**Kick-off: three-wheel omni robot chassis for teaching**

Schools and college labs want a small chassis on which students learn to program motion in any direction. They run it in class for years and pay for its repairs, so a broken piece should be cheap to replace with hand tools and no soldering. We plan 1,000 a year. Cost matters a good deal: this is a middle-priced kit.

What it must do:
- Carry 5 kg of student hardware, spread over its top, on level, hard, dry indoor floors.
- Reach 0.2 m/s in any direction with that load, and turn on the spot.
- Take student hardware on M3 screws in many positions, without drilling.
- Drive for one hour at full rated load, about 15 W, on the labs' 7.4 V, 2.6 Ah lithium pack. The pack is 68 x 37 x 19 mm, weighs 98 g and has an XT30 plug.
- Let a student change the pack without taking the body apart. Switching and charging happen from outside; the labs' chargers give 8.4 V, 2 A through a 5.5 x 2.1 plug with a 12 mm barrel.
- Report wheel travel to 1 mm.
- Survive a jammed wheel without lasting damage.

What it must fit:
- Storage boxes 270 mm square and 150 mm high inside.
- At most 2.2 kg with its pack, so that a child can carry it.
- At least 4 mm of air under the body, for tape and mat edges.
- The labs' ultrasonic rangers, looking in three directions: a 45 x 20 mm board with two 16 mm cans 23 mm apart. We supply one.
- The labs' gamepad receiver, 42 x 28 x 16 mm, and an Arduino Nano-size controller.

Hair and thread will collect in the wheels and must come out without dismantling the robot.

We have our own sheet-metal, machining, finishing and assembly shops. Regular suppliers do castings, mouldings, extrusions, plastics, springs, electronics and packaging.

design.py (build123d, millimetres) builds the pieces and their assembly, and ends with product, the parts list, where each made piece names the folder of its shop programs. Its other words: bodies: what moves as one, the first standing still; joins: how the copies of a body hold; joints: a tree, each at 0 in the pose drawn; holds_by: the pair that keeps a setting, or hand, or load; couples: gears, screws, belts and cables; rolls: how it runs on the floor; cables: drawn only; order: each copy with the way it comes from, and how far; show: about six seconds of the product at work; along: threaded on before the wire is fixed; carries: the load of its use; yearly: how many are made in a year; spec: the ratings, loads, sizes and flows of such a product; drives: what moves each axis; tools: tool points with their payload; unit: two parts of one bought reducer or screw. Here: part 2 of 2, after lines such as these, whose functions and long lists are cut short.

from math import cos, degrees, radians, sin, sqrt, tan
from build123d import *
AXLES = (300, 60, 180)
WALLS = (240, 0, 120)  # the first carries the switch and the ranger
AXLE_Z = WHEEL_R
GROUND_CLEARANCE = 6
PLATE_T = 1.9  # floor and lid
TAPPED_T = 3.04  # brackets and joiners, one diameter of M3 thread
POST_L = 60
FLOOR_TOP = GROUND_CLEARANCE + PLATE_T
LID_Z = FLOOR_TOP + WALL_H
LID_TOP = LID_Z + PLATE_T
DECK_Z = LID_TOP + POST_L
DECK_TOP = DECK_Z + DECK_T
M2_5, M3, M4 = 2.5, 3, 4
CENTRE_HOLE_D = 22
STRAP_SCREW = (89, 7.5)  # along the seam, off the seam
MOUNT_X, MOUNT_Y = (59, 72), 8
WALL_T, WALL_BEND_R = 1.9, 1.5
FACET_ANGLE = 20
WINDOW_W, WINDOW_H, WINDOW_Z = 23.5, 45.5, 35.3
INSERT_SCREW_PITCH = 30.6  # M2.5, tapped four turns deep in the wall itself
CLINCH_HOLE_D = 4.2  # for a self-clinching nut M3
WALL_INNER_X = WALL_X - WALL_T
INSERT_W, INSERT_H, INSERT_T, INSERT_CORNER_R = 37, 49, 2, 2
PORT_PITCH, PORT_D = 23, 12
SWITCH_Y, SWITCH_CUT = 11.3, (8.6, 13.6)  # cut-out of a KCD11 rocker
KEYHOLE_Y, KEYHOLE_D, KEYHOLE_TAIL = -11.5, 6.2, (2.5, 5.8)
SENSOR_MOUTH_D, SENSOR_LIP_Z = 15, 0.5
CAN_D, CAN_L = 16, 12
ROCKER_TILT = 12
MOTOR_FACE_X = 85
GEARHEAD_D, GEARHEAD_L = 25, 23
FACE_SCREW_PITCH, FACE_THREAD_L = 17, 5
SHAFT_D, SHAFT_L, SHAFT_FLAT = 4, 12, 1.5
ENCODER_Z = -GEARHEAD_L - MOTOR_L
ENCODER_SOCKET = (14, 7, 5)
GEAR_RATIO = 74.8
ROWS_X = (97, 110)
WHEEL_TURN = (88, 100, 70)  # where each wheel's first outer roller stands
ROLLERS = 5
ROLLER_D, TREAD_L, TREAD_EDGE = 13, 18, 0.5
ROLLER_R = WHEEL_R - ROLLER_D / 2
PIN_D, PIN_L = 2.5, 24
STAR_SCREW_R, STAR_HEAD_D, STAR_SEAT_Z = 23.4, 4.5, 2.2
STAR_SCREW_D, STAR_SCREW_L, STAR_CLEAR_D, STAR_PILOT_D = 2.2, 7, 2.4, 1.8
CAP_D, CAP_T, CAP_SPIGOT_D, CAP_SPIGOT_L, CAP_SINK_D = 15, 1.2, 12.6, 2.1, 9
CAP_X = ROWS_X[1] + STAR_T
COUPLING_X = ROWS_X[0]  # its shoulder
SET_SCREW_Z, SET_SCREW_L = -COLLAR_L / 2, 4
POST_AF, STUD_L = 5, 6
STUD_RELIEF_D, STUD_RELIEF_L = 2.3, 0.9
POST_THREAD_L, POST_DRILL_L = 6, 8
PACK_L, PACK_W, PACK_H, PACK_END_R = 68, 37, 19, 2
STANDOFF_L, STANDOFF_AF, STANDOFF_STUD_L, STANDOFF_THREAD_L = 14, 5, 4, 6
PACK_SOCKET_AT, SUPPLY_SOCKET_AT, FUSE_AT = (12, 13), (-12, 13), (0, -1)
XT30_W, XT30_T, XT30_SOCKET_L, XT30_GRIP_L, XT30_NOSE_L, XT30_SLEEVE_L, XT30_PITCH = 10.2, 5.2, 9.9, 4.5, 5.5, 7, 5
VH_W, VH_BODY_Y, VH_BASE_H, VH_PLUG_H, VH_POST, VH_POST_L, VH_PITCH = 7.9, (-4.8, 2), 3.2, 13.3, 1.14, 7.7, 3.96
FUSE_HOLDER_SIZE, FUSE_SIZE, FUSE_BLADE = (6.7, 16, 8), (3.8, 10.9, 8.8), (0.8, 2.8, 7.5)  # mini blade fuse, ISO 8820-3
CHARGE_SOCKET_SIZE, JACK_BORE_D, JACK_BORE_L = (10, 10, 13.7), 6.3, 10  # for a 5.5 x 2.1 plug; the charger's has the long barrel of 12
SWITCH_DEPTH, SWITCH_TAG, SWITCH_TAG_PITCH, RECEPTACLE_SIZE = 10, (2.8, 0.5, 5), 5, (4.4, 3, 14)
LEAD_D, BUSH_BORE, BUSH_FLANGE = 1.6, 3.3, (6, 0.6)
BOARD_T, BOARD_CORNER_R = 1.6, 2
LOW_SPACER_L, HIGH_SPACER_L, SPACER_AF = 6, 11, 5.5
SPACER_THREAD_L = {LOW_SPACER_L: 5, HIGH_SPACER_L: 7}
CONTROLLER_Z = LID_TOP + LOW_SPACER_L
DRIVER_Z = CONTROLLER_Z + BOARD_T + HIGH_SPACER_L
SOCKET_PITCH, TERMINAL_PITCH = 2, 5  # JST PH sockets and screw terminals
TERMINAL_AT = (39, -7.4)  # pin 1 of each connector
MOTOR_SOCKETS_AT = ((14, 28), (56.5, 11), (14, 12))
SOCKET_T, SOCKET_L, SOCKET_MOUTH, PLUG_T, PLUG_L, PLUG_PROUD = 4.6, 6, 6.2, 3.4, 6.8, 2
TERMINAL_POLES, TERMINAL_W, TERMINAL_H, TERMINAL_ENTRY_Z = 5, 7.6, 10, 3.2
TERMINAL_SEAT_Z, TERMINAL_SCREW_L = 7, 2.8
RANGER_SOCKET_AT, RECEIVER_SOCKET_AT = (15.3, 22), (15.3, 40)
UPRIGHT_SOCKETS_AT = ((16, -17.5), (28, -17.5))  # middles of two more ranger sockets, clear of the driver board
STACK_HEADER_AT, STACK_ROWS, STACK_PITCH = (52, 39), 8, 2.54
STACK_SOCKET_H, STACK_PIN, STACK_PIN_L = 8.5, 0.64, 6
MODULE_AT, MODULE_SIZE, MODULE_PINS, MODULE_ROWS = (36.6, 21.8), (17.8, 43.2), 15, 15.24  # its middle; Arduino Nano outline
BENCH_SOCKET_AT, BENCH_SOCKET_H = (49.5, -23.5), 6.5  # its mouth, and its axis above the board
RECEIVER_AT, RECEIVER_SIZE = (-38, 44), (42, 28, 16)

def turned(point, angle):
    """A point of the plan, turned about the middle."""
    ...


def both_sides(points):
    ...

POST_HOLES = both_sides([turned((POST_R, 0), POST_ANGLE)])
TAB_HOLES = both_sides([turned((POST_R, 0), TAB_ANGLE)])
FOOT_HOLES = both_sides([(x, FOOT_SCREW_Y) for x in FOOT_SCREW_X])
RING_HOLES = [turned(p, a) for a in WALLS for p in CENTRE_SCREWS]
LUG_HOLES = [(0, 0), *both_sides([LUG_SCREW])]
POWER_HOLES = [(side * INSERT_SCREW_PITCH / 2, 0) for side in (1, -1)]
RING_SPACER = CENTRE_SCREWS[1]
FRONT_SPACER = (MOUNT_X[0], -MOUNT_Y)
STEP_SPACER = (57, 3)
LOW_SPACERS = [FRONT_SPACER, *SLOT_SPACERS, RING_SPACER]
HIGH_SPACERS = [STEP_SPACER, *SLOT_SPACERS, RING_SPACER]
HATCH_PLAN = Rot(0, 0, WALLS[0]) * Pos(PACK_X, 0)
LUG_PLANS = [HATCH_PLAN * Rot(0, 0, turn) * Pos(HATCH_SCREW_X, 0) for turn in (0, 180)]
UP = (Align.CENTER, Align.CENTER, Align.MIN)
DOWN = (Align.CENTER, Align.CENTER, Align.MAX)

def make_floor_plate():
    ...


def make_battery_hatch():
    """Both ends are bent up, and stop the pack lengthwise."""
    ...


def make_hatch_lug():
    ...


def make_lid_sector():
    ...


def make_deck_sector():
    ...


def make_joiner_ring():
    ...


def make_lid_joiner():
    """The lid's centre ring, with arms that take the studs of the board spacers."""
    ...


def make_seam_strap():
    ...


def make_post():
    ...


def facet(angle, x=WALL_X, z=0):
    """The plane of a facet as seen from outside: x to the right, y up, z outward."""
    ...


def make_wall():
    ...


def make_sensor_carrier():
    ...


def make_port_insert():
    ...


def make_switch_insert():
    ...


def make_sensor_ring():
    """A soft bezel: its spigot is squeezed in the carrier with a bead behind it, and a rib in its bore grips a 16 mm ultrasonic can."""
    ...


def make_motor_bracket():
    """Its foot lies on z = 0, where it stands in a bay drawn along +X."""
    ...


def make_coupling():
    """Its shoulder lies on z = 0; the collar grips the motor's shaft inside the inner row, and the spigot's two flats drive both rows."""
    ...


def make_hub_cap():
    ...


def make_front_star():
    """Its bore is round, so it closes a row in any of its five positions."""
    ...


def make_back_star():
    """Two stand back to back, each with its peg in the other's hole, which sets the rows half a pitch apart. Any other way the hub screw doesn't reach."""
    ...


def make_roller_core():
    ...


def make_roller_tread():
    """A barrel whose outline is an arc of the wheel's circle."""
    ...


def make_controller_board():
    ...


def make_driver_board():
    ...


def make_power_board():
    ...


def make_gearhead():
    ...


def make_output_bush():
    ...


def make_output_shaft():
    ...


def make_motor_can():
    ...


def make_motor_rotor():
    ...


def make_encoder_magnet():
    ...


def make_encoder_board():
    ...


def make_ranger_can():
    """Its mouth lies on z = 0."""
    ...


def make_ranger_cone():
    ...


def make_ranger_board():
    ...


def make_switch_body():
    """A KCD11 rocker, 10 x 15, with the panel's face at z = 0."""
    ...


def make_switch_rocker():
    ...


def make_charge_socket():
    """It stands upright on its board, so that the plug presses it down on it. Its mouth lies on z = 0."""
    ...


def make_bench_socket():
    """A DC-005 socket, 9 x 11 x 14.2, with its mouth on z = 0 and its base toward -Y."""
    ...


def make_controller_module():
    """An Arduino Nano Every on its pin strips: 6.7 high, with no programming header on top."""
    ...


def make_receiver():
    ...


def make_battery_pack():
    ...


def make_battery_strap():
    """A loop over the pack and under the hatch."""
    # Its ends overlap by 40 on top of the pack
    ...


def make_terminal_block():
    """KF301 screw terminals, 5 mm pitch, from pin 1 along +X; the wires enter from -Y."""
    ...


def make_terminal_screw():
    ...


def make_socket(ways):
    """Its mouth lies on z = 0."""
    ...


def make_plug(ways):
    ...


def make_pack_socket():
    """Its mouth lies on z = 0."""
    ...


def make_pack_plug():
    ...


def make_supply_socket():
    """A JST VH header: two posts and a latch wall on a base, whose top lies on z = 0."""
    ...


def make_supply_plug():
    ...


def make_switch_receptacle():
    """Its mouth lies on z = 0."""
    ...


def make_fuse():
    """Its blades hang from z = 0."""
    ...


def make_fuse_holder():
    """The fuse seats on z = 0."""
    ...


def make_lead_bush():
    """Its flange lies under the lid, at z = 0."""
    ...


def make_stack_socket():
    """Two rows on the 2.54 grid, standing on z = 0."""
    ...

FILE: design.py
def make_stack_header():
    """Its pins hang from z = 0."""
    with BuildPart() as header:
        Box(2 * STACK_PITCH, STACK_ROWS * STACK_PITCH, HIGH_SPACER_L - STACK_SOCKET_H, align=UP)
        with GridLocations(STACK_PITCH, STACK_PITCH, 2, STACK_ROWS):
            Box(STACK_PIN, STACK_PIN, STACK_PIN_L, align=DOWN)
    return header.part


# ================================================================ Bought: fasteners

def make_cross_screw(d, length, head_d, head_h):
    """A pan or wafer head with a cross recess; the head bears on z = 0."""
    tip = 0.12 * d
    rim = 0.45 * head_h
    with BuildPart() as screw:
        with BuildSketch(Plane.XZ):
            with BuildLine():
                Polyline((0.2 * head_d, head_h), (0, head_h), (0, -length), (d / 2 - tip, -length), (d / 2, tip - length),
                         (d / 2, 0), (head_d / 2, 0), (head_d / 2, rim))
                TangentArc((0.2 * head_d, head_h), (head_d / 2, rim), tangent=(1, -0.1))
            make_face()
        revolve(axis=Axis.Z)
        with BuildSketch(Plane.XY.offset(head_h)):
            Rectangle(0.9 * d, 0.22 * d)
            Rectangle(0.22 * d, 0.9 * d)
        extrude(amount=-0.6 * head_h, mode=Mode.SUBTRACT)
    return screw.part


def make_hub_screw():
    with BuildPart() as screw:
        with BuildSketch(Plane.XZ):
            Polygon((0, 0), (0, -12), (M4 / 2 - 0.4, -12), (M4 / 2, -11.6), (M4 / 2, -2.48), (4.48, 0), align=None)
        revolve(axis=Axis.Z)
        with BuildSketch():
            RegularPolygon(1.25, 6, major_radius=False)
        extrude(amount=-1.8, mode=Mode.SUBTRACT)
    return screw.part


def make_set_screw():
    with BuildPart() as screw:
        Cylinder(M3 / 2, SET_SCREW_L, align=DOWN)
        chamfer(screw.edges().sort_by(Axis.Z)[0], 0.36)
        with BuildSketch():
            RegularPolygon(0.75, 6, major_radius=False)
        extrude(amount=-1.6, mode=Mode.SUBTRACT)
    return screw.part


def make_nut():
    with BuildPart() as nut:
        with BuildSketch():
            RegularPolygon(2.75, 6, major_radius=False)
            Circle(M3 / 2, mode=Mode.SUBTRACT)
        extrude(amount=2.4)
    return nut.part


def make_clinch_nut():
    with BuildPart() as nut:
        Cylinder(6.3 / 2, 1.5, align=UP)
        Cylinder(CLINCH_HOLE_D / 2, 0.9, align=DOWN)
        Hole(M3 / 2)
    return nut.part


def make_roller_pin():
    with BuildPart() as pin:
        Cylinder(PIN_D / 2, PIN_L, align=UP)
        chamfer(pin.edges().filter_by(GeomType.CIRCLE), 0.25)
    return pin.part


def make_spacer(length):
    with BuildPart() as spacer:
        with BuildSketch():
            RegularPolygon(SPACER_AF / 2, 6, major_radius=False)
        extrude(amount=length)
        Cylinder(M3 / 2, STUD_L, align=DOWN)
        with Locations((0, 0, length)):
            Hole(M3 / 2, SPACER_THREAD_L[length])
    return spacer.part


def make_standoff():
    with BuildPart() as standoff:
        with BuildSketch():
            RegularPolygon(STANDOFF_AF / 2, 6, major_radius=False)
        extrude(amount=STANDOFF_L)
        Cylinder(M2_5 / 2, STANDOFF_STUD_L, align=DOWN)
        with Locations((0, 0, STANDOFF_L)):
            Hole(M2_5 / 2, STANDOFF_THREAD_L)
    return standoff.part


# ================================================================ Places

FLIP, ABOUT_FACE = Rot(180, 0, 0), Rot(0, 180, 0)
BOARDS = Rot(0, 0, AXLES[0])


def at(point, z, angle=0):
    return Rot(0, 0, angle) * Pos(*point, z)


def axle(i, x):
    """On axle i, x from the middle: z outward along it, y up."""
    return facet(AXLES[i], x, AXLE_Z).location


def hub(i, x):
    return axle(i, x) * Rot(0, 0, WHEEL_TURN[i])


def window(angle):
    """The front face of the plate behind a window."""
    return facet(angle, WALL_INNER_X, WINDOW_Z).location


def top_entry(pin, ways, z):
    """The mouth of an upright socket whose pins run toward -Y; x runs from pin 1 along the row."""
    return BOARDS * Plane((pin[0], pin[1] - (ways - 1) * SOCKET_PITCH / 2, z + BOARD_T + SOCKET_L), x_dir=(0, -1, 0), z_dir=(0, 0, 1)).location


def side_entry(pin, ways, z, side):
    """The mouth of a lying socket that opens toward +X or -X."""
    mouth = (pin[0] + side * SOCKET_MOUTH, pin[1] + side * (ways - 1) * SOCKET_PITCH / 2, z + BOARD_T + SOCKET_T / 2)
    return BOARDS * Plane(mouth, x_dir=(0, side, 0), z_dir=(side, 0, 0)).location


DRIVES = range(len(AXLES))
MOTORS = [axle(i, MOTOR_FACE_X) for i in DRIVES]
ROWS = [hub(i, x) * side for i in DRIVES for x, side in zip(ROWS_X, (ABOUT_FACE, Location()))]
ROLLER_PLACES = [row * Rot(0, 0, k * 360 / ROLLERS) * Pos(ROLLER_R, 0, 0) * Rot(90, 0, 0) for row in ROWS for k in range(ROLLERS)]
PORT_WINDOW, SWITCH_WINDOW = window(WALLS[0] - FACET_ANGLE), window(WALLS[0] + FACET_ANGLE)
WINDOWS = [window(a) for a in WALLS] + [PORT_WINDOW]
PORTS = [window(a) * Pos(0, side * PORT_PITCH / 2) for a in WALLS for side in (1, -1)]
RANGER = window(WALLS[0]) * Pos(0, 0, SENSOR_LIP_Z)
SWITCH = SWITCH_WINDOW * Pos(0, SWITCH_Y)
RECEPTACLES = [SWITCH * Pos(0, side * SWITCH_TAG_PITCH / 2, -SWITCH_DEPTH) for side in (-1, 1)]
POWER = SWITCH_WINDOW * Pos(0, 0, -INSERT_T - STANDOFF_L) * ABOUT_FACE
CHARGE_SOCKET = POWER * Pos(0, KEYHOLE_Y, -CHARGE_SOCKET_SIZE[2]) * ABOUT_FACE
PACK_SOCKET = POWER * Pos(*PACK_SOCKET_AT, BOARD_T + XT30_SOCKET_L) * Rot(0, 0, 90)
SUPPLY_SOCKET = POWER * Pos(*SUPPLY_SOCKET_AT, BOARD_T + VH_BASE_H) * Rot(0, 0, 90)
FUSE = POWER * Pos(*FUSE_AT, BOARD_T + FUSE_HOLDER_SIZE[2]) * Rot(0, 0, 90)
PACK = Pos(0, 0, FLOOR_TOP) * HATCH_PLAN
BENCH_SOCKET = BOARDS * Pos(*BENCH_SOCKET_AT, CONTROLLER_Z + BOARD_T + BENCH_SOCKET_H) * Rot(90, 0, 0)
LEAD_BUSH = BOARDS * Pos(MOUNT_X[1], -MOUNT_Y, LID_Z)
RECEIVER = Pos(*RECEIVER_AT, LID_TOP) * Rot(0, 0, WALLS[0])
TERMINAL = BOARDS * Pos(*TERMINAL_AT, DRIVER_Z + BOARD_T)
MOTOR_SOCKETS = [top_entry(MOTOR_SOCKETS_AT[0], 6, DRIVER_Z), side_entry(MOTOR_SOCKETS_AT[1], 6, DRIVER_Z, 1), top_entry(MOTOR_SOCKETS_AT[2], 6, DRIVER_Z)]
RANGER_SOCKET, RECEIVER_SOCKET = side_entry(RANGER_SOCKET_AT, 4, CONTROLLER_Z, -1), side_entry(RECEIVER_SOCKET_AT, 6, CONTROLLER_Z, -1)
RANGER_SOCKETS = [RANGER_SOCKET, *[BOARDS * Pos(*p, CONTROLLER_Z + BOARD_T + SOCKET_L) for p in UPRIGHT_SOCKETS_AT]]
STACK = BOARDS * Pos(STACK_HEADER_AT[0] - STACK_PITCH / 2, STACK_HEADER_AT[1] - (STACK_ROWS - 1) * STACK_PITCH / 2, CONTROLLER_Z + BOARD_T)
POSTS = [turned(p, a) for a in AXLES for p in POST_HOLES]
STRAP_SCREWS = [turned(p, a) for a in WALLS for p in both_sides([STRAP_SCREW])]
LID_SCREWS = [p for p in RING_HOLES if (Vector(p) - Vector(turned(RING_SPACER, AXLES[0]))).length > 1]

if __name__ == "__main__":
    lid_sector, deck_sector, wall, post = make_lid_sector(), make_deck_sector(), make_wall(), make_post()
    lug, strap, bracket, coupling, cap = make_hatch_lug(), make_seam_strap(), make_motor_bracket(), make_coupling(), make_hub_cap()
    front_star, back_star, core, tread, pin = make_front_star(), make_back_star(), make_roller_core(), make_roller_tread(), make_roller_pin()
    carrier, sensor_ring, can, cone = make_sensor_carrier(), make_sensor_ring(), make_ranger_can(), make_ranger_cone()
    gearhead, bush, shaft, motor_can = make_gearhead(), make_output_bush(), make_output_shaft(), make_motor_can()
    rotor, magnet, encoder = make_motor_rotor(), make_encoder_magnet(), make_encoder_board()
    deck_screw, short_screw = make_cross_screw(M3, 8, 5.6, 2.4), make_cross_screw(M3, 6, 5.6, 2.4)
    wafer_screw, insert_screw = make_cross_screw(M3, 6, 6, 0.8), make_cross_screw(M2_5, 4, 5, 2.1)
    star_screw, hub_screw, set_screw = make_cross_screw(STAR_SCREW_D, STAR_SCREW_L, 4, 1.6), make_hub_screw(), make_set_screw()
    low_spacer, high_spacer = make_spacer(LOW_SPACER_L), make_spacer(HIGH_SPACER_L)
    standoff, standoff_screw, receptacle = make_standoff(), make_cross_screw(M2_5, 6, 5, 2.1), make_switch_receptacle()
    socket, plug, terminal_screw, clinch_nut = make_socket(6), make_plug(6), make_terminal_screw(), make_clinch_nut()
    ranger_socket = make_socket(4)

    assembly = Compound(children=[
        Pos(0, 0, GROUND_CLEARANCE) * make_floor_plate(),  # Floor plate-1
        *[at((0, 0), FLOOR_TOP, a) * wall for a in WALLS],  # Wall
        *[at(p, z, a) * side * clinch_nut for a in WALLS for z, side in ((FLOOR_TOP + WALL_T, Location()), (LID_Z - WALL_T, FLIP)) for p in TAB_HOLES],  # Tab nut
        *[at((0, 0), LID_Z, a) * lid_sector for a in WALLS],  # Lid sector
        *[at((0, 0), DECK_Z, a) * deck_sector for a in AXLES],  # Deck sector
        BOARDS * Pos(0, 0, LID_Z - TAPPED_T) * make_lid_joiner(),  # Lid joiner-1
        Pos(0, 0, DECK_Z - TAPPED_T) * make_joiner_ring(),  # Joiner ring-1
        *[at((STRAP_SCREW[0], 0), DECK_Z - TAPPED_T, a) * strap for a in WALLS],  # Seam strap
        *[at(p, LID_TOP) * post for p in POSTS],  # Post
        *[at(p, DECK_TOP) * deck_screw for p in POSTS + RING_HOLES + STRAP_SCREWS],  # Deck screw
        *[at(p, LID_TOP) * short_screw for p in LID_SCREWS],  # Lid screw
        *[at(p, GROUND_CLEARANCE, a) * FLIP * wafer_screw for a in WALLS for p in TAB_HOLES],  # Wall screw
        *[at((0, 0), FLOOR_TOP, a) * bracket for a in AXLES],  # Motor bracket
        *[at(p, GROUND_CLEARANCE, a) * FLIP * wafer_screw for a in AXLES for p in FOOT_HOLES],  # Bracket screw
        *[m * Pos(side * FACE_SCREW_PITCH / 2, 0, TAPPED_T) * wafer_screw for m in MOTORS for side in (1, -1)],  # Motor screw
        *[m * gearhead for m in MOTORS],  # Gearhead
        *[m * bush for m in MOTORS],  # Output bush
        *[hub(i, MOTOR_FACE_X) * shaft for i in DRIVES],  # Output shaft
        *[m * motor_can for m in MOTORS],  # Motor can
        *[m * rotor for m in MOTORS],  # Motor rotor
        *[m * magnet for m in MOTORS],  # Encoder magnet
        *[m * encoder for m in MOTORS],  # Encoder board
        *[hub(i, COUPLING_X) * coupling for i in DRIVES],  # Coupling
        *[hub(i, COUPLING_X) * facet(a, r + SET_SCREW_L, SET_SCREW_Z).location * set_screw for i in DRIVES for a, r in ((0, SHAFT_FLAT), (90, SHAFT_D / 2 - 0.015))],  # Set screw
        *[row * front_star for row in ROWS],  # Front star
        *[row * FLIP * back_star for row in ROWS],  # Back star
        *[row * at((STAR_SCREW_R, 0), STAR_SEAT_Z, 180 + k * 360 / ROLLERS) * star_screw for row in ROWS for k in range(ROLLERS)],  # Star screw
        *[p * core for p in ROLLER_PLACES],  # Roller core
        *[p * tread for p in ROLLER_PLACES],  # Roller tread
        *[p * Pos(0, 0, -PIN_L / 2) * pin for p in ROLLER_PLACES],  # Roller pin
        *[hub(i, CAP_X) * cap for i in DRIVES],  # Hub cap
        *[hub(i, CAP_X + CAP_T) * hub_screw for i in DRIVES],  # Hub screw
        *[window(a) * Pos(0, 0, -INSERT_T) * carrier for a in WALLS],  # Sensor carrier
        PORT_WINDOW * Pos(0, 0, -INSERT_T) * make_port_insert(),  # Port insert-1
        SWITCH_WINDOW * Pos(0, 0, -INSERT_T) * make_switch_insert(),  # Switch insert-1
        *[w * Pos(side * INSERT_SCREW_PITCH / 2, 0, -INSERT_T) * FLIP * insert_screw for w in WINDOWS for side in (1, -1)],  # Insert screw
        *[p * sensor_ring for p in PORTS],  # Sensor ring
        RANGER * make_ranger_board(),  # Ranger board-1
        *[RANGER * Pos(0, side * PORT_PITCH / 2) * can for side in (1, -1)],  # Ranger can
        *[RANGER * Pos(0, side * PORT_PITCH / 2) * cone for side in (1, -1)],  # Ranger cone
        SWITCH * make_switch_body(),  # Power switch-1
        SWITCH * Rot(ROCKER_TILT, 0, 0) * make_switch_rocker(),  # Switch rocker-1
        *[p * receptacle for p in RECEPTACLES],  # Switch receptacle
        *[POWER * Pos(*p, -STANDOFF_L) * standoff for p in POWER_HOLES],  # Standoff
        POWER * make_power_board(),  # Power board-1
        *[POWER * Pos(*p, BOARD_T) * standoff_screw for p in POWER_HOLES],  # Standoff screw
        CHARGE_SOCKET * make_charge_socket(),  # Charge socket-1
        SUPPLY_SOCKET * make_supply_socket(),  # Supply socket-1
        SUPPLY_SOCKET * make_supply_plug(),  # Supply plug-1
        *[p * Pos(0, 0, FLOOR_TOP) * lug for p in LUG_PLANS],  # Hatch lug
        *[p * Pos(*hole, GROUND_CLEARANCE) * FLIP * wafer_screw for p in LUG_PLANS for hole in LUG_HOLES[1:]],  # Lug screw
        HATCH_PLAN * Pos(0, 0, GROUND_CLEARANCE) * make_battery_hatch(),  # Battery hatch-1
        *[p * Pos(0, 0, GROUND_CLEARANCE) * FLIP * wafer_screw for p in LUG_PLANS],  # Hatch screw
        PACK * make_battery_pack(),  # Battery pack-1
        PACK * make_battery_strap(),  # Battery strap-1
        PACK_SOCKET * make_pack_socket(),  # Pack socket-1
        PACK_SOCKET * make_pack_plug(),  # Pack plug-1
        FUSE * make_fuse_holder(),  # Fuse holder-1
        FUSE * make_fuse(),  # Fuse-1
        LEAD_BUSH * make_lead_bush(),  # Lead bush-1
        RECEIVER * make_receiver(),  # Gamepad receiver-1
        BOARDS * Pos(0, 0, CONTROLLER_Z) * make_controller_board(),  # Controller board-1
        BOARDS * Pos(*MODULE_AT, CONTROLLER_Z + BOARD_T) * make_controller_module(),  # Controller module-1
        BENCH_SOCKET * make_bench_socket(),  # Bench socket-1
        BOARDS * Pos(0, 0, DRIVER_Z) * make_driver_board(),  # Driver board-1
        TERMINAL * make_terminal_block(),  # Terminal block-1
        *[TERMINAL * Pos(k * TERMINAL_PITCH, 0, TERMINAL_SEAT_Z) * terminal_screw for k in range(TERMINAL_POLES)],  # Terminal screw
        *[p * socket for p in MOTOR_SOCKETS],  # Motor socket
        *[p * plug for p in MOTOR_SOCKETS],  # Motor plug
        RECEIVER_SOCKET * socket,  # Receiver socket-1
        RECEIVER_SOCKET * plug,  # Receiver plug-1
        *[p * ranger_socket for p in RANGER_SOCKETS],  # Ranger socket
        RANGER_SOCKET * make_plug(4),  # Ranger plug-1
        STACK * make_stack_socket(),  # Stacking socket-1
        STACK * Pos(0, 0, STACK_SOCKET_H) * make_stack_header(),  # Stacking header-1
        *[BOARDS * Pos(*p, LID_TOP) * low_spacer for p in LOW_SPACERS],  # Low spacer
        *[BOARDS * Pos(*p, CONTROLLER_Z + BOARD_T) * high_spacer for p in HIGH_SPACERS],  # High spacer
        BOARDS * Pos(*STEP_SPACER, CONTROLLER_Z) * FLIP * make_nut(),  # Spacer nut-1
        BOARDS * Pos(*FRONT_SPACER, CONTROLLER_Z + BOARD_T) * short_screw,  # Controller screw-1
        *[BOARDS * Pos(*p, DRIVER_Z + BOARD_T) * deck_screw for p in HIGH_SPACERS],  # Driver screw
    ])


# ================================================================ Product

def copies(name, count, first=1):
    return [f"{name}-{n}" for n in range(first, first + count)]


def point(place, *local):
    return list((place * Pos(*local)).position) if local else list(place.position)


def way(place, *local):
    return list((place * Pos(*(local or (0, 0, 1)))).position - place.position)


def thread(male, d, pitch, start, end):
    return {"male": male, "d": d, "pitch": pitch, "from": list(start), "to": list(end)}


def made(folder, material, finish, **more):
    return {"folder": folder, "material": material, "finish": finish, **more}


def bought(name, finish, material, grams, **more):
    return {"bought": name, "finish": finish, "material": material, "grams": grams, **more}


def wafer(lock="thread lock"):
    return bought(f"wafer head screw M3x6, cross recess, head 6 x 0.8, {lock}", "blackened steel", "steel", 0.4, threads=[thread(True, M3, 0.5, (0, 0, 0), (0, 0, -6))])


def spacer(length, grams):
    return bought(f"nylon hexagon spacer M3 x {length}, male and female", "white plastic", "PA6", grams,
                  threads=[thread(True, M3, 0.5, (0, 0, 0), (0, 0, -STUD_L)), thread(False, M3, 0.5, (0, 0, length), (0, 0, length - SPACER_THREAD_L[length]))])


GEARMOTOR = "25GA-370 DC motor 7.4 V 2.2 W 650 mA, with spur gearbox 74.8:1, 90 rpm, two-channel Hall encoder 13 counts, suppression capacitors"
RANGER_UNIT = "ultrasonic ranger module 45 x 20, two 16 mm cans 23 apart, trigger and echo, 5 V 2 mA"
SWITCH_UNIT = "rocker switch KCD11 10 x 15, 12 V DC 6 A, snap-in"
TERMINAL_UNIT = "screw terminal block KF301, 5 poles, 5 mm pitch, 16 A"
MOTOR_PARTS = ("Gearhead", "Output bush", "Output shaft", "Motor can", "Motor rotor", "Encoder magnet", "Encoder board")
RANGER_PARTS = ["Ranger board-1", *copies("Ranger can", 2), *copies("Ranger cone", 2)]
ALL_ROLLERS = range(1, len(ROLLER_PLACES) + 1)
BLACK = "#242427 paint"
ACRYLIC = "#2a2b2e plastic"
ABOVE, BELOW, HEADING = [0, 0, 1], [0, 0, -1], [0, 1, 0]


def put(names, direction, travel):
    return {"put": [names] if isinstance(names, str) else names, "from": direction, "travel": travel}


def group(name, steps, direction, travel):
    return [{"group": name, "steps": steps}, put("@" + name, direction, travel)]


def row_steps(r):
    """Five pinned rollers are laid in a back star, and a front star is screwed over them."""
    out = way(ROWS[r])
    steps = [{"put": [f"Back star-{r + 1}"]}]
    for n in range(ROLLERS * r + 1, ROLLERS * (r + 1) + 1):
        along = way(ROLLER_PLACES[n - 1])
        # The tread is moulded over its core, not slid on
        roller = [{"put": [f"Roller core-{n}"]}, put(f"Roller tread-{n}", along, 20), put(f"Roller pin-{n}", along, 25)]
        steps += group(f"roller {n}", roller, out, 15)
    return steps + [put(f"Front star-{r + 1}", out, 15), put(copies("Star screw", ROLLERS, ROLLERS * r + 1), out, 12)]


def drive_steps(i):
    n, out, collar = i + 1, way(MOTORS[i]), hub(i, COUPLING_X)
    motor = [{"put": [f"{part}-{n}" for part in MOTOR_PARTS]}, put(f"Motor bracket-{n}", out, 40), put(copies("Motor screw", 2, 2 * i + 1), out, 15)]
    wheel = [*group(f"inner row {n}", row_steps(2 * i), out, 15), *group(f"outer row {n}", row_steps(2 * i + 1), out, 15)]
    return [*group(f"drive {n}", motor, ABOVE, 45), put(copies("Bracket screw", 4, 4 * i + 1), BELOW, 8), put(f"Coupling-{n}", out, 35),
            put(f"Set screw-{2 * i + 1}", way(collar, 1, 0, 0), 8), put(f"Set screw-{2 * i + 2}", way(collar, 0, 1, 0), 8),
            *group(f"wheel {n}", wheel, out, 35), put(f"Hub cap-{n}", out, 8), put(f"Hub screw-{n}", out, 15)]


def wall_steps(i):
    n, out, inward = i + 1, way(WINDOWS[i]), way(WINDOWS[i], 0, 0, -1)
    carrier = [{"put": [f"Sensor carrier-{n}"]}, put(copies("Sensor ring", 2, 2 * i + 1), out, 8)] + [put(RANGER_PARTS, inward, 12)] * (i == 0)
    steps = [{"put": [f"Wall-{n}"]}, put(copies("Tab nut", 2, 4 * i + 1), ABOVE, 8), put(copies("Tab nut", 2, 4 * i + 3), BELOW, 8),
             *group(f"carrier {n}", carrier, inward, 30), put(copies("Insert screw", 2, 2 * i + 1), inward, 8)]
    if i == 0:
        port, switch = way(PORT_WINDOW, 0, 0, -1), way(SWITCH_WINDOW, 0, 0, -1)
        panel = [{"put": ["Switch insert-1"]}, put(["Power switch-1", "Switch rocker-1"], way(SWITCH_WINDOW), 18)]
        power = [{"put": ["Power board-1"]}, put("Charge socket-1", way(SWITCH_WINDOW), 8),
                 put(["Pack socket-1", "Supply socket-1", "Fuse holder-1"], switch, 8), put("Fuse-1", switch, 12)]
        steps += [put("Port insert-1", port, 30), put(copies("Insert screw", 2, 7), port, 8),
                  *group("switch panel", panel, switch, 30), put(copies("Standoff", 2), switch, 8),
                  *group("power", power, switch, 30), put(copies("Standoff screw", 2), switch, 8),
                  put(copies("Switch receptacle", 2), switch, 20), put("Supply plug-1", switch, 12)]
    return [*group(f"wall {n}", steps, out, 60), put(copies("Wall screw", 2, 2 * i + 1), BELOW, 8)]


LID_STEPS = [{"put": ["Lid joiner-1"]}, put(copies("Lid sector", 3), ABOVE, 8), put(copies("Low spacer", 4), ABOVE, 10), put(copies("Lid screw", 5), ABOVE, 8),
             put("Lead bush-1", BELOW, 8)]
HATCH_STEPS = [{"put": ["Battery hatch-1"]}, put("Battery pack-1", ABOVE, 25), {"put": ["Battery strap-1"], "in_place": "tied"}]
DRIVER_STEPS = [{"put": ["Driver board-1"]}, put(["Terminal block-1", *copies("Terminal screw", TERMINAL_POLES)], ABOVE, 8), put(copies("Motor socket", 3), ABOVE, 8),
                put("Stacking header-1", BELOW, 8)]
CONTROLLER_STEPS = [{"put": ["Controller board-1"]}, put([*copies("Ranger socket", 3), "Receiver socket-1", "Stacking socket-1", "Bench socket-1", "Controller module-1"], ABOVE, 8),
                    put("High spacer-1", ABOVE, 10), put("Spacer nut-1", BELOW, 8)]
DECK_STEPS = [{"put": ["Joiner ring-1"]}, put(copies("Deck sector", 3), ABOVE, 8), put(copies("Deck screw", 6, 7), ABOVE, 10),
              put(copies("Seam strap", 3), BELOW, 8), put(copies("Deck screw", 6, 13), ABOVE, 10)]


def drive_to(distance, seconds):
    """All three wheels drive; the ten rollers of a wheel share the path that lies along its axle."""
    sideways = [distance * Vector(HEADING).dot(Vector(way(row))) for row in ROWS]
    turns = {f"roller {n}": degrees(sideways[(n - 1) // ROLLERS] / ROLLERS / ROLLER_D) for n in ALL_ROLLERS}
    return {"move": {"roll": distance, **turns}, "seconds": seconds}


def station(place, at_point, along, across=(1, 0, 0), pitch=1.25):
    """A place on a lead's way, in the frame of place: where it is, where it runs, and how its wires lie side by side."""
    along = Vector(way(place, *along)).normalized()
    across = Vector(way(place, *across))
    return Vector(point(place, *at_point)), along, (across - along * across.dot(along)).normalized() * pitch


def lead(colours, diameter, stations):
    """One cable for each wire of a flat lead."""
    middle = (len(colours) - 1) / 2
    return [{"d": diameter, "finish": f"{colour} plastic", "through": [["frame", list(p + across * (k - middle)), list(along)] for p, along, across in stations]}
            for k, colour in enumerate(colours)]


def on_boards(*rows):
    return [station(BOARDS, *row) for row in rows]


def into_plug(socket):
    return station(socket, (0, 0, PLUG_PROUD), (0, 0, -1), pitch=SOCKET_PITCH)


def motor_lead(i, *rows):
    """From the encoder in a slack loop over the motor, up through the lid's centre hole, and on to the driver board."""
    bay = Rot(0, 0, AXLES[i])
    start = station(MOTORS[i], (0, 7 + ENCODER_SOCKET[1], ENCODER_Z - BOARD_T - ENCODER_SOCKET[2] / 2), (0, 1, 0), (-1, 0, 0), SOCKET_PITCH)
    loop = [((33, 0, 49), (1, 0, 0)), ((75, 0, 43), (1, 0, 0)), ((81, 0, 49), ABOVE), ((75, 0, 55), (-1, 0, 0)), ((14, 0, 52), (-1, 0, 0)), ((6, 0, LID_Z + 1), ABOVE)]
    return lead(MOTOR_WIRES, 1.2, [start, *(station(bay, *row, (0, -1, 0)) for row in loop), *on_boards(*rows), into_plug(MOTOR_SOCKETS[i])])


def on_pack(*rows):
    return [station(PACK, *row, pitch=LEAD_D + 0.1) for row in rows]


def on_power(*rows):
    return [station(POWER, *row) for row in rows]


def from_supply_plug(side):
    return station(SUPPLY_SOCKET, (side * VH_PITCH / 2, 0, VH_PLUG_H), (0, 0, 1))


def at_receptacle(k, along):
    return station(RECEPTACLES[k], (0, 0, -RECEPTACLE_SIZE[2]), (0, 0, along))


def into_terminal(pole):
    return station(TERMINAL, (pole * TERMINAL_PITCH, 0, TERMINAL_ENTRY_Z), (0, 1, 0))


def through_lid(side):
    return [station(LEAD_BUSH, (0, side * LEAD_D / 2, z), ABOVE) for z in (-1, PLATE_T + 0.5)]


RED, DARK, GREEN, BLUE, YELLOW, WHITE = "#d8323c", "#2b2b2d", "#14866a", "#1d4f9a", "#e6c84a", "#ecebe4"
MOTOR_WIRES = (RED, DARK, GREEN, BLUE, YELLOW, WHITE)  # motor + and -, sensor ground and 5 V, channels A and B

# Rails
#   Pack, 7.4 V, 2 A rated and 4.9 A at most with all three motors stalled (20 AWG): pack, XT30 plug, the power board's 5 A blade fuse, VH plug, rocker,
#     terminal J1 of the driver board, reverse switch, bridges. The rocker breaks the positive lead, and so cuts the drives.
#     Through the stacking header the rail feeds the controller board (0.1 A); J1 spares 0.5 A for the payload.
#   5 V, 0.06 A: regulator U1 of the controller board, for encoders, rangers, receiver and the bridges' current limit.
#   Charging, from an outside 8.4 V 2 A lithium charger: the power board's socket behind the keyhole, the blade fuse, the pack's protection board.
#   Bench supply, 7.5 to 12 V, 0.1 A: the controller board's own socket. Diodes keep it from the motors and the pack.
# Loads and inputs
#   Motors 1 to 3, 0.65 A rated: bridges U1 to U3 of the driver board, limited to 1.6 A; red and black of each six-wire lead (24 AWG).
#     A resettable fuse in each motor's lead holds 0.75 A, and cuts off a jammed motor in seconds. They have no brake: the bridge shorts the winding.
#   Encoders 1 to 3: the other four wires of the same leads, then the stacking header, to six inputs of the controller.
#   Rangers: four wires each, to J2 and the two upright sockets of the controller board. Receiver: six wires to its J3.
# Service: two screws let the hatch down with the pack, on 150 mm of lead; its plug and the fuse are then in reach through the opening.
#   Only plugs and the two terminal screws tie the lid to the drum.
CABLES = [
    *motor_lead(0, ((3, 4, 82), (-0.1, 0.4, 1), (0, -1, 0)), ((7, 18, 103), (1, 0.5, 0.1), (0.4, -1, 0), 1.5)),
    *motor_lead(1, ((-5, 14, 80), (0, 1, 0.8), (1, 0, 0)), ((5, 48, 80), (0.7, 1, -0.55), (1, -0.8, 0)), ((36, 58, 65.5), (1, 0, 0), (0, -1, 0.1)),
                ((68, 44, 69), (0.5, -1, 0.15), (-0.6, -0.2, 1), 1.3), ((73, 26, 79), (0.1, -1, 0.8), (-1, 0.6, 0.6), 1.6)),
    *motor_lead(2, ((-6, -19, 78), (-0.1, -0.6, 1), (-1, 0.2, 0), 1.6), ((-3, -17, 102), (0.5, 0.8, 0.8), (-0.7, -0.3, 0.7), 1.6),
                ((8, 0, 107), (0.8, 0.8, -0.4), (0.6, -0.2, 0.8), 1.7)),
    *lead((RED, GREEN, BLUE, DARK), 1.1, [
        station(RANGER, (-6, 0, -CAN_L - BOARD_T - 6), (0, 0, -1), (0, 1, 0), SOCKET_PITCH),
        *on_boards(((15, -26, 40), (-0.5, 0.87, 0.1), (0, 0, 1)), ((-3, -2, 47), (-0.7, 0.4, 0.7), (0.5, 1, 0)), ((-8, 0, LID_Z + 1), ABOVE, (0, 1, 0)),
                   ((-14, 9, 73), (-0.1, 1, 0.3), (1, 0, 0)), ((-4, 19, 73), (1, 0.1, -0.1), (0, -1, 0), 1.6)), into_plug(RANGER_SOCKET)]),
    *lead((BLUE, GREEN, YELLOW, WHITE, RED, DARK), 1.1, [
        station(RECEIVER, (-RECEIVER_SIZE[0] / 2 - PLUG_PROUD, 0, RECEIVER_SIZE[2] / 2), (-1, 0, 0), (0, 1, 0), SOCKET_PITCH),
        *on_boards(((-58, 33, 70), (1, 0.3, 0), (0, -1, 0))), into_plug(RECEIVER_SOCKET)]),
    *lead((RED, DARK), LEAD_D, [
        *on_pack(((-8, PACK_L / 2, 11), (0, 1, 0)), ((-8, PACK_L / 2 + 7.5, 18.5), ABOVE), ((-8, PACK_L / 2, 26), (0, -1, 0)), ((-10, -16, 21.5), (0, -1, 0)),
                 ((-1.5, -24.5, 21.5), (1, 0, 0), (0, 1, 0)), ((7, -16, 21.5), (0, 1, 0), (-1, 0, 0)), ((-1, -2, 21.5), (-0.6, 1, 0), (-1, 0, 0)),
                 ((-6, 6.5, 31), (0, 0.1, 1), (-1, 0, 0))),
        station(PACK_SOCKET, (0, 0, XT30_GRIP_L + XT30_SLEEVE_L), (0, 0, -1), pitch=XT30_PITCH)]),
    *lead([RED], LEAD_D, [from_supply_plug(-1), *on_power(((-5, 9, 25), (1, -0.2, 0)), ((1.5, 8, 18), (-0.1, 0, -1))), at_receptacle(0, 1)]),
    *lead([RED], LEAD_D, [at_receptacle(1, -1), *on_power(((-3, 14, 26), (-0.5, 0, 1))), *on_boards(((72, -17, 51), (0, 1, 0))), *through_lid(-1),
                          *on_boards(((65, -13, 75), (-1, -0.8, 0.9)), ((55, -21.5, 82.3), (-1, -0.6, 0.2)), ((46.5, -24, 83.5), (-1, 0, 0.15)), ((39, -16.5, 85.5), (0, 1, 0.1))),
                          into_terminal(0)]),
    *lead([DARK], LEAD_D, [from_supply_plug(1), *on_power(((-20, 13.5, 26), (-1, -0.1, 0.25))), *on_boards(((72, -16, 49), (0, 1, 0))), *through_lid(1),
                           *on_boards(((66.5, -10.5, 76), (-0.9, -0.8, 1)), ((59, -17.5, 82.8), (-1, -0.7, 0.4)), ((51.5, -20.3, 84.5), (-1, 0, 0.15)), ((44, -12.8, 85.6), (0, 1, 0.05))),
                           into_terminal(1)]),
]

product = {
    "name": "Three-wheel omni robot chassis",
    "yearly": 1000,
    "pieces": {
        "Floor plate": made("floor_plate", "aluminium 5052-H32", BLACK),
        "Lid sector": made("lid_sector", "aluminium 5052-H32", BLACK),
        "Wall": made("wall", "steel DC01", BLACK),
        "Deck sector": made("deck_sector", "acrylic", ACRYLIC),
        "Battery hatch": made("battery_hatch", "aluminium 5052-H32", BLACK),
        "Hatch lug": made("hatch_lug", "steel DC01", BLACK),
        "Lid joiner": made("lid_joiner", "steel DC01", BLACK),
        "Joiner ring": made("joiner_ring", "steel DC01", BLACK),
        "Seam strap": made("seam_strap", "steel DC01", BLACK),
        "Post": made("post", "brass C360", "brass", threads=[thread(True, M3, 0.5, (0, 0, -STUD_RELIEF_L), (0, 0, -STUD_L)), thread(False, M3, 0.5, (0, 0, POST_L), (0, 0, POST_L - POST_THREAD_L))]),
        "Motor bracket": made("motor_bracket", "steel DC01", BLACK),
        "Coupling": made("coupling", "aluminium 6061-T6", "aluminium"),
        "Hub cap": made("hub_cap", "aluminium 6061-T6", "aluminium"),
        "Front star": made("front_star", "PA6-GF30", "#a9aeb2 plastic"),
        "Back star": made("back_star", "PA6-GF30", "#a9aeb2 plastic"),
        "Roller core": made("roller_core", "PA6", "#a9aeb2 plastic"),
        "Roller tread": made("roller_tread", "TPU", "#4a4a4b rubber"),
        "Sensor carrier": made("sensor_carrier", "acrylic", ACRYLIC),
        "Port insert": made("port_insert", "acrylic", ACRYLIC),
        "Switch insert": made("switch_insert", "acrylic", ACRYLIC),
        "Sensor ring": made("sensor_ring", "TPE", "#2e2e30 plastic"),
        "Controller board": made("controller_board", "FR4", "black plastic"),
        "Driver board": made("driver_board", "FR4", "black plastic"),
        "Power board": made("power_board", "FR4", "black plastic"),

        "Controller module": bought("microcontroller module Arduino Nano Every, with pin strips, 0.02 A", "#146a86 plastic", "FR4", 5),
        "Gearhead": bought(GEARMOTOR, "steel", "steel", 38, threads=[thread(False, M3, 0.5, (x, 0, 0), (x, 0, -FACE_THREAD_L)) for x in (FACE_SCREW_PITCH / 2, -FACE_SCREW_PITCH / 2)]),
        "Output bush": bought(GEARMOTOR, "bronze", "sintered bronze", 1),
        "Output shaft": bought(GEARMOTOR, "steel", "steel", 4),
        "Motor can": bought(GEARMOTOR, "zinc steel", "steel", 34),
        "Motor rotor": bought(GEARMOTOR, "copper", "steel", 18),
        "Encoder magnet": bought(GEARMOTOR, "black plastic", "ferrite", 2),
        "Encoder board": bought(GEARMOTOR, "green plastic", "FR4", 3),
        "Ranger board": bought(RANGER_UNIT, "blue plastic", "FR4", 4),
        "Ranger can": bought(RANGER_UNIT, "#55565a paint", "aluminium", 2),
        "Ranger cone": bought(RANGER_UNIT, "aluminium", "aluminium", 0.1),
        "Power switch": bought(SWITCH_UNIT, "#303033 plastic", "PA6", 1.6),
        "Switch rocker": bought(SWITCH_UNIT, "#303033 plastic", "PA6", 0.3),
        "Switch receptacle": bought("crimp receptacle 2.8 x 0.5, fully insulated, 10 A", "clear", "PA6", 0.4),
        "Charge socket": bought("upright DC socket 5.5 x 2.1 for circuit boards, 24 V 3 A", "black plastic", "PA6", 2),
        "Bench socket": bought("DC socket DC-005 5.5 x 2.1 for circuit boards, 24 V 2 A", "black plastic", "PA6", 1.5),
        "Gamepad receiver": bought("2.4 GHz gamepad receiver, PS2 bus, 5 V 20 mA, on adhesive tape", "#1c1c1e plastic", "ABS", 12),
        "Battery pack": bought("lithium-ion battery pack 2S 18650, 7.4 V 2.6 Ah, with protection board and thermistor", "#202024 plastic", "PVC", 98),
        "Battery strap": bought("hook-and-loop strap 20 x 150", "black fabric", "fabric", 2, flexible=True),
        "Pack plug": bought("XT30 plug, 2 poles, 15 A, on the pack's lead, cups sleeved", "#e6c020 plastic", "PA6", 0.8),
        "Pack socket": bought("XT30 socket for circuit boards, upright, 2 poles, 15 A", "#e6c020 plastic", "PA6", 0.9),
        "Supply socket": bought("JST VH header, 2 ways, 10 A", "white plastic", "PA6", 0.6),
        "Supply plug": bought("JST VH plug, 2 ways, 10 A", "white plastic", "PA6", 0.7),
        "Fuse holder": bought("circuit board holder for a mini blade fuse, 32 V 20 A", "black plastic", "PA6", 1.5),
        "Fuse": bought("mini blade fuse 5 A 32 V", "#c9a26b plastic", "PA6", 0.6),
        "Lead bush": bought("nylon insulating bush for a 4 mm hole, bore 3.3", "black plastic", "PA6", 0.02),
        "Terminal block": bought(TERMINAL_UNIT, "#2a8fd6 plastic", "PA6", 3, threads=[
            thread(False, M2_5, 0.45, (k * TERMINAL_PITCH, 0, TERMINAL_SEAT_Z), (k * TERMINAL_PITCH, 0, TERMINAL_ENTRY_Z + 1.5)) for k in range(TERMINAL_POLES)]),
        "Terminal screw": bought(TERMINAL_UNIT, "zinc steel", "steel", 0.25, threads=[thread(True, M2_5, 0.45, (0, 0, 0), (0, 0, -TERMINAL_SCREW_L))]),
        "Motor socket": bought("JST PH socket, 6 ways, 2 A", "black plastic", "PA6", 0.3),
        "Motor plug": bought("JST PH plug, 6 ways, 2 A", "black plastic", "PA6", 0.3),
        "Receiver socket": bought("JST PH socket, 6 ways, 2 A", "black plastic", "PA6", 0.3),
        "Receiver plug": bought("JST PH plug, 6 ways, 2 A", "black plastic", "PA6", 0.3),
        "Ranger socket": bought("JST PH socket, 4 ways, 2 A", "black plastic", "PA6", 0.2),
        "Ranger plug": bought("JST PH plug, 4 ways, 2 A", "black plastic", "PA6", 0.2),
        "Stacking socket": bought("socket strip 2 x 8, 2.54 mm pitch, 3 A a pin", "black plastic", "PA6", 1),
        "Stacking header": bought("pin header 2 x 8, 2.54 mm pitch, 3 A a pin", "black plastic", "PA6", 0.6),
        "Roller pin": {"bought": "ISO2338 2.5x24"},
        # Hub, set and lid screws and the posts go in with medium thread lock; screws through acrylic have a nylon patch instead
        # Screws and standoffs on acrylic are tightened to 0.1 N m, which puts 12 to 15 MPa on it.
        "Deck screw": {"bought": "ISO7045 M3x8", "finish": "blackened steel"},
        "Lid screw": {"bought": "ISO7045 M3x6", "finish": "blackened steel"},
        "Controller screw": {"bought": "ISO7045 M3x6", "finish": "blackened steel"},
        "Driver screw": {"bought": "ISO7045 M3x8", "finish": "blackened steel"},
        "Insert screw": {"bought": "ISO7045 M2.5x4"},
        "Standoff screw": {"bought": "ISO7045 M2.5x6"},
        "Standoff": bought("brass hexagon standoff M2.5 x 14, male and female, nickel plated", "steel", "brass", 2.2, threads=[
            thread(True, M2_5, 0.45, (0, 0, 0), (0, 0, -STANDOFF_STUD_L)), thread(False, M2_5, 0.45, (0, 0, STANDOFF_L), (0, 0, STANDOFF_L - STANDOFF_THREAD_L))]),
        "Star screw": bought("thread-forming screw for plastics 2.2 x 7, pan head, cross recess, flat end", "zinc steel", "steel", 0.25,
                             threads=[thread(True, STAR_SCREW_D, -0.98, (0, 0, 0), (0, 0, -STAR_SCREW_L))]),
        "Tab nut": {"bought": "CLINCH M3"},
        "Hub screw": {"bought": "ISO10642 M4x12", "finish": "zinc steel"},
        "Set screw": {"bought": "ISO4026 M3x4"},
        "Spacer nut": bought("nylon hexagon nut M3", "white plastic", "PA6", 0.05, threads=[thread(False, M3, 0.5, (0, 0, 0), (0, 0, 2.4))]),
        "Wall screw": wafer(),
        "Bracket screw": wafer(),
        "Motor screw": wafer(),
        "Lug screw": wafer(),
        "Hatch screw": wafer("nylon patch"),
        "Low spacer": spacer(LOW_SPACER_L, 0.2),
        "High spacer": spacer(HIGH_SPACER_L, 0.3),
    },
    "bodies": {
        "frame": ["Floor plate-1"],
        **{f"wheel {i + 1}": [*(f"{name}-{i + 1}" for name in ("Output shaft", "Coupling", "Hub cap", "Hub screw")),
                              *(c for name in ("Set screw", "Front star", "Back star") for c in copies(name, 2, 2 * i + 1)),
                              *(c for name in ("Star screw", "Roller pin") for c in copies(name, 2 * ROLLERS, 2 * ROLLERS * i + 1))] for i in DRIVES},
        **{f"rotor {i + 1}": [f"Motor rotor-{i + 1}", f"Encoder magnet-{i + 1}"] for i in DRIVES},
        **{f"roller {n}": [f"Roller core-{n}", f"Roller tread-{n}"] for n in ALL_ROLLERS},
        "rocker": ["Switch rocker-1"],
    },
    "joins": [
        *[[f"Roller tread-{n}", f"Roller core-{n}", "overmould"] for n in ALL_ROLLERS],
        # Each ring is squeezed in its hole, and its bead also snaps out behind the carrier
        *[[f"Sensor ring-{k + 1}", f"Sensor carrier-{k // 2 + 1}", "press"] for k in range(len(PORTS))],
        *[[f"Ranger can-{n}", f"Sensor ring-{n}", "press"] for n in (1, 2)],
        *[[part, "Driver board-1", "solder"] for part in ("Terminal block-1", "Stacking header-1", *copies("Motor socket", 3))],
        *[[f"{name} socket-1", "Controller board-1", "solder"] for name in ("Ranger", "Receiver", "Stacking", "Bench")],
        *[[part, "Controller board-1", "solder"] for part in copies("Ranger socket", 2, 2)],
        ["Controller module-1", "Controller board-1", "solder"],
        *[[part, "Power board-1", "solder"] for part in ("Charge socket-1", "Pack socket-1", "Supply socket-1", "Fuse holder-1")],
        # Plugs and fuse are held by their spring contacts and pull out by hand
        *[[f"{name} plug-{n}", f"{name} socket-{n}", "press"] for name, n in (("Motor", 1), ("Motor", 2), ("Motor", 3), ("Ranger", 1), ("Receiver", 1))],
        ["Pack plug-1", "Pack socket-1", "press"],
        ["Supply plug-1", "Supply socket-1", "press"],
        *[[receptacle, "Power switch-1", "press"] for receptacle in copies("Switch receptacle", 2)],
        ["Fuse-1", "Fuse holder-1", "press"],
        *[[f"Tab nut-{k + 1}", f"Wall-{k // 4 + 1}", "press"] for k in range(4 * len(WALLS))],
        ["Lead bush-1", "Lid sector-1", "glue"],
        ["Power switch-1", "Switch insert-1", "snap"],
        # The receiver sticks on double-sided tape
        ["Gamepad receiver-1", "Lid sector-3", "glue"],
        # The strap closes on its own hooks
        ["Battery strap-1", "Battery pack-1", "tie"],
        ["Battery strap-1", "Battery hatch-1", "tie"],
    ],
    "joints": [
        *[{"name": f"wheel {i + 1}", "type": "hinge", "on": "frame", "moves": f"wheel {i + 1}", "at": point(MOTORS[i]), "axis": way(MOTORS[i])} for i in DRIVES],
        *[{"name": f"rotor {i + 1}", "type": "hinge", "on": "frame", "moves": f"rotor {i + 1}", "at": point(MOTORS[i], 0, 0, -GEARHEAD_L - 2), "axis": way(MOTORS[i])} for i in DRIVES],
        *[{"name": f"roller {n}", "type": "hinge", "on": f"wheel {(n - 1) // (2 * ROLLERS) + 1}", "moves": f"roller {n}", "at": point(p), "axis": way(p)} for n, p in zip(ALL_ROLLERS, ROLLER_PLACES)],
        {"name": "power", "type": "hinge", "on": "frame", "moves": "rocker", "at": point(SWITCH), "axis": way(SWITCH, -1, 0, 0), "range": [0, 2 * ROCKER_TILT], "holds_by": ["Switch rocker-1", "Power switch-1"]},
    ],
    "couples": [{"follows": f"rotor {i + 1}", "drive": f"wheel {i + 1}", "ratio": GEAR_RATIO, "between": [f"Motor rotor-{i + 1}", f"Output shaft-{i + 1}"], "unit": True} for i in DRIVES],
    # Rated: 2.2 W at 90 rpm. Peak: at the bridges' 1.6 A, from an estimated stall of 0.68 N m at 1.9 A
    "drives": [{"joint": f"wheel {i + 1}", "by": [f"Motor can-{i + 1}", f"Motor rotor-{i + 1}"], "rated": 0.23, "peak": 0.56, "speed": 540, "brake": False} for i in DRIVES],
    "tools": [{"on": "Deck sector-1", "at": [*turned((CENTRE_HOLE_D / 2 + 1, 0), AXLES[0]), DECK_TOP], "payload_kg": 5}],
    "carries": [{"on": copies("Deck sector", 3), "newtons": 50}],
    "rolls": {"along": HEADING, "wheels": [[f"wheel {i + 1}", *copies("Roller tread", 2 * ROLLERS, 2 * ROLLERS * i + 1)] for i in DRIVES]},
    "cables": CABLES,
    "order": [
        {"put": ["Floor plate-1"]},
        *[step for i in DRIVES for step in drive_steps(i)],
        put(copies("Hatch lug", 2), ABOVE, 8),
        put(copies("Lug screw", 4), BELOW, 8),
        *[step for i in range(len(WALLS)) for step in wall_steps(i)],
        *group("lid", LID_STEPS, ABOVE, 20),
        put(copies("Post", 6), ABOVE, 10),
        put("Gamepad receiver-1", ABOVE, 20),
        *group("controller", CONTROLLER_STEPS, ABOVE, 60),
        put("Controller screw-1", ABOVE, 8),
        put(copies("High spacer", 3, 2), ABOVE, 10),
        put("Ranger plug-1", way(RANGER_SOCKET), 8),
        put("Receiver plug-1", way(RECEIVER_SOCKET), 8),
        *group("driver", DRIVER_STEPS, ABOVE, 45),
        put(copies("Driver screw", 4), ABOVE, 10),
        *[put(f"Motor plug-{i + 1}", way(MOTOR_SOCKETS[i]), 8) for i in DRIVES],
        *group("deck", DECK_STEPS, ABOVE, 15),
        put(copies("Deck screw", 6), ABOVE, 10),
        # The robot is dead until here. The pack is held under the opening while its plug goes in.
        {"put": ["Pack plug-1"], "path": [way(PACK_SOCKET, 0, 0, 8), [0, 0, -60]]},
        *group("hatch", HATCH_STEPS, BELOW, 30),
        put(copies("Hatch screw", 2), BELOW, 8),
    ],
    "show": [{"move": {"power": 2 * ROCKER_TILT}, "seconds": 0.5}, {"light": True, "seconds": 0.3},
             drive_to(-220, 1.5), drive_to(220, 2.4), drive_to(0, 1.5)],
    "spec": {"size": [None, None, DECK_TOP + 2.4], "grams": 1700, "volts": 7.4, "watts": 15, "run_hours": 1},
}
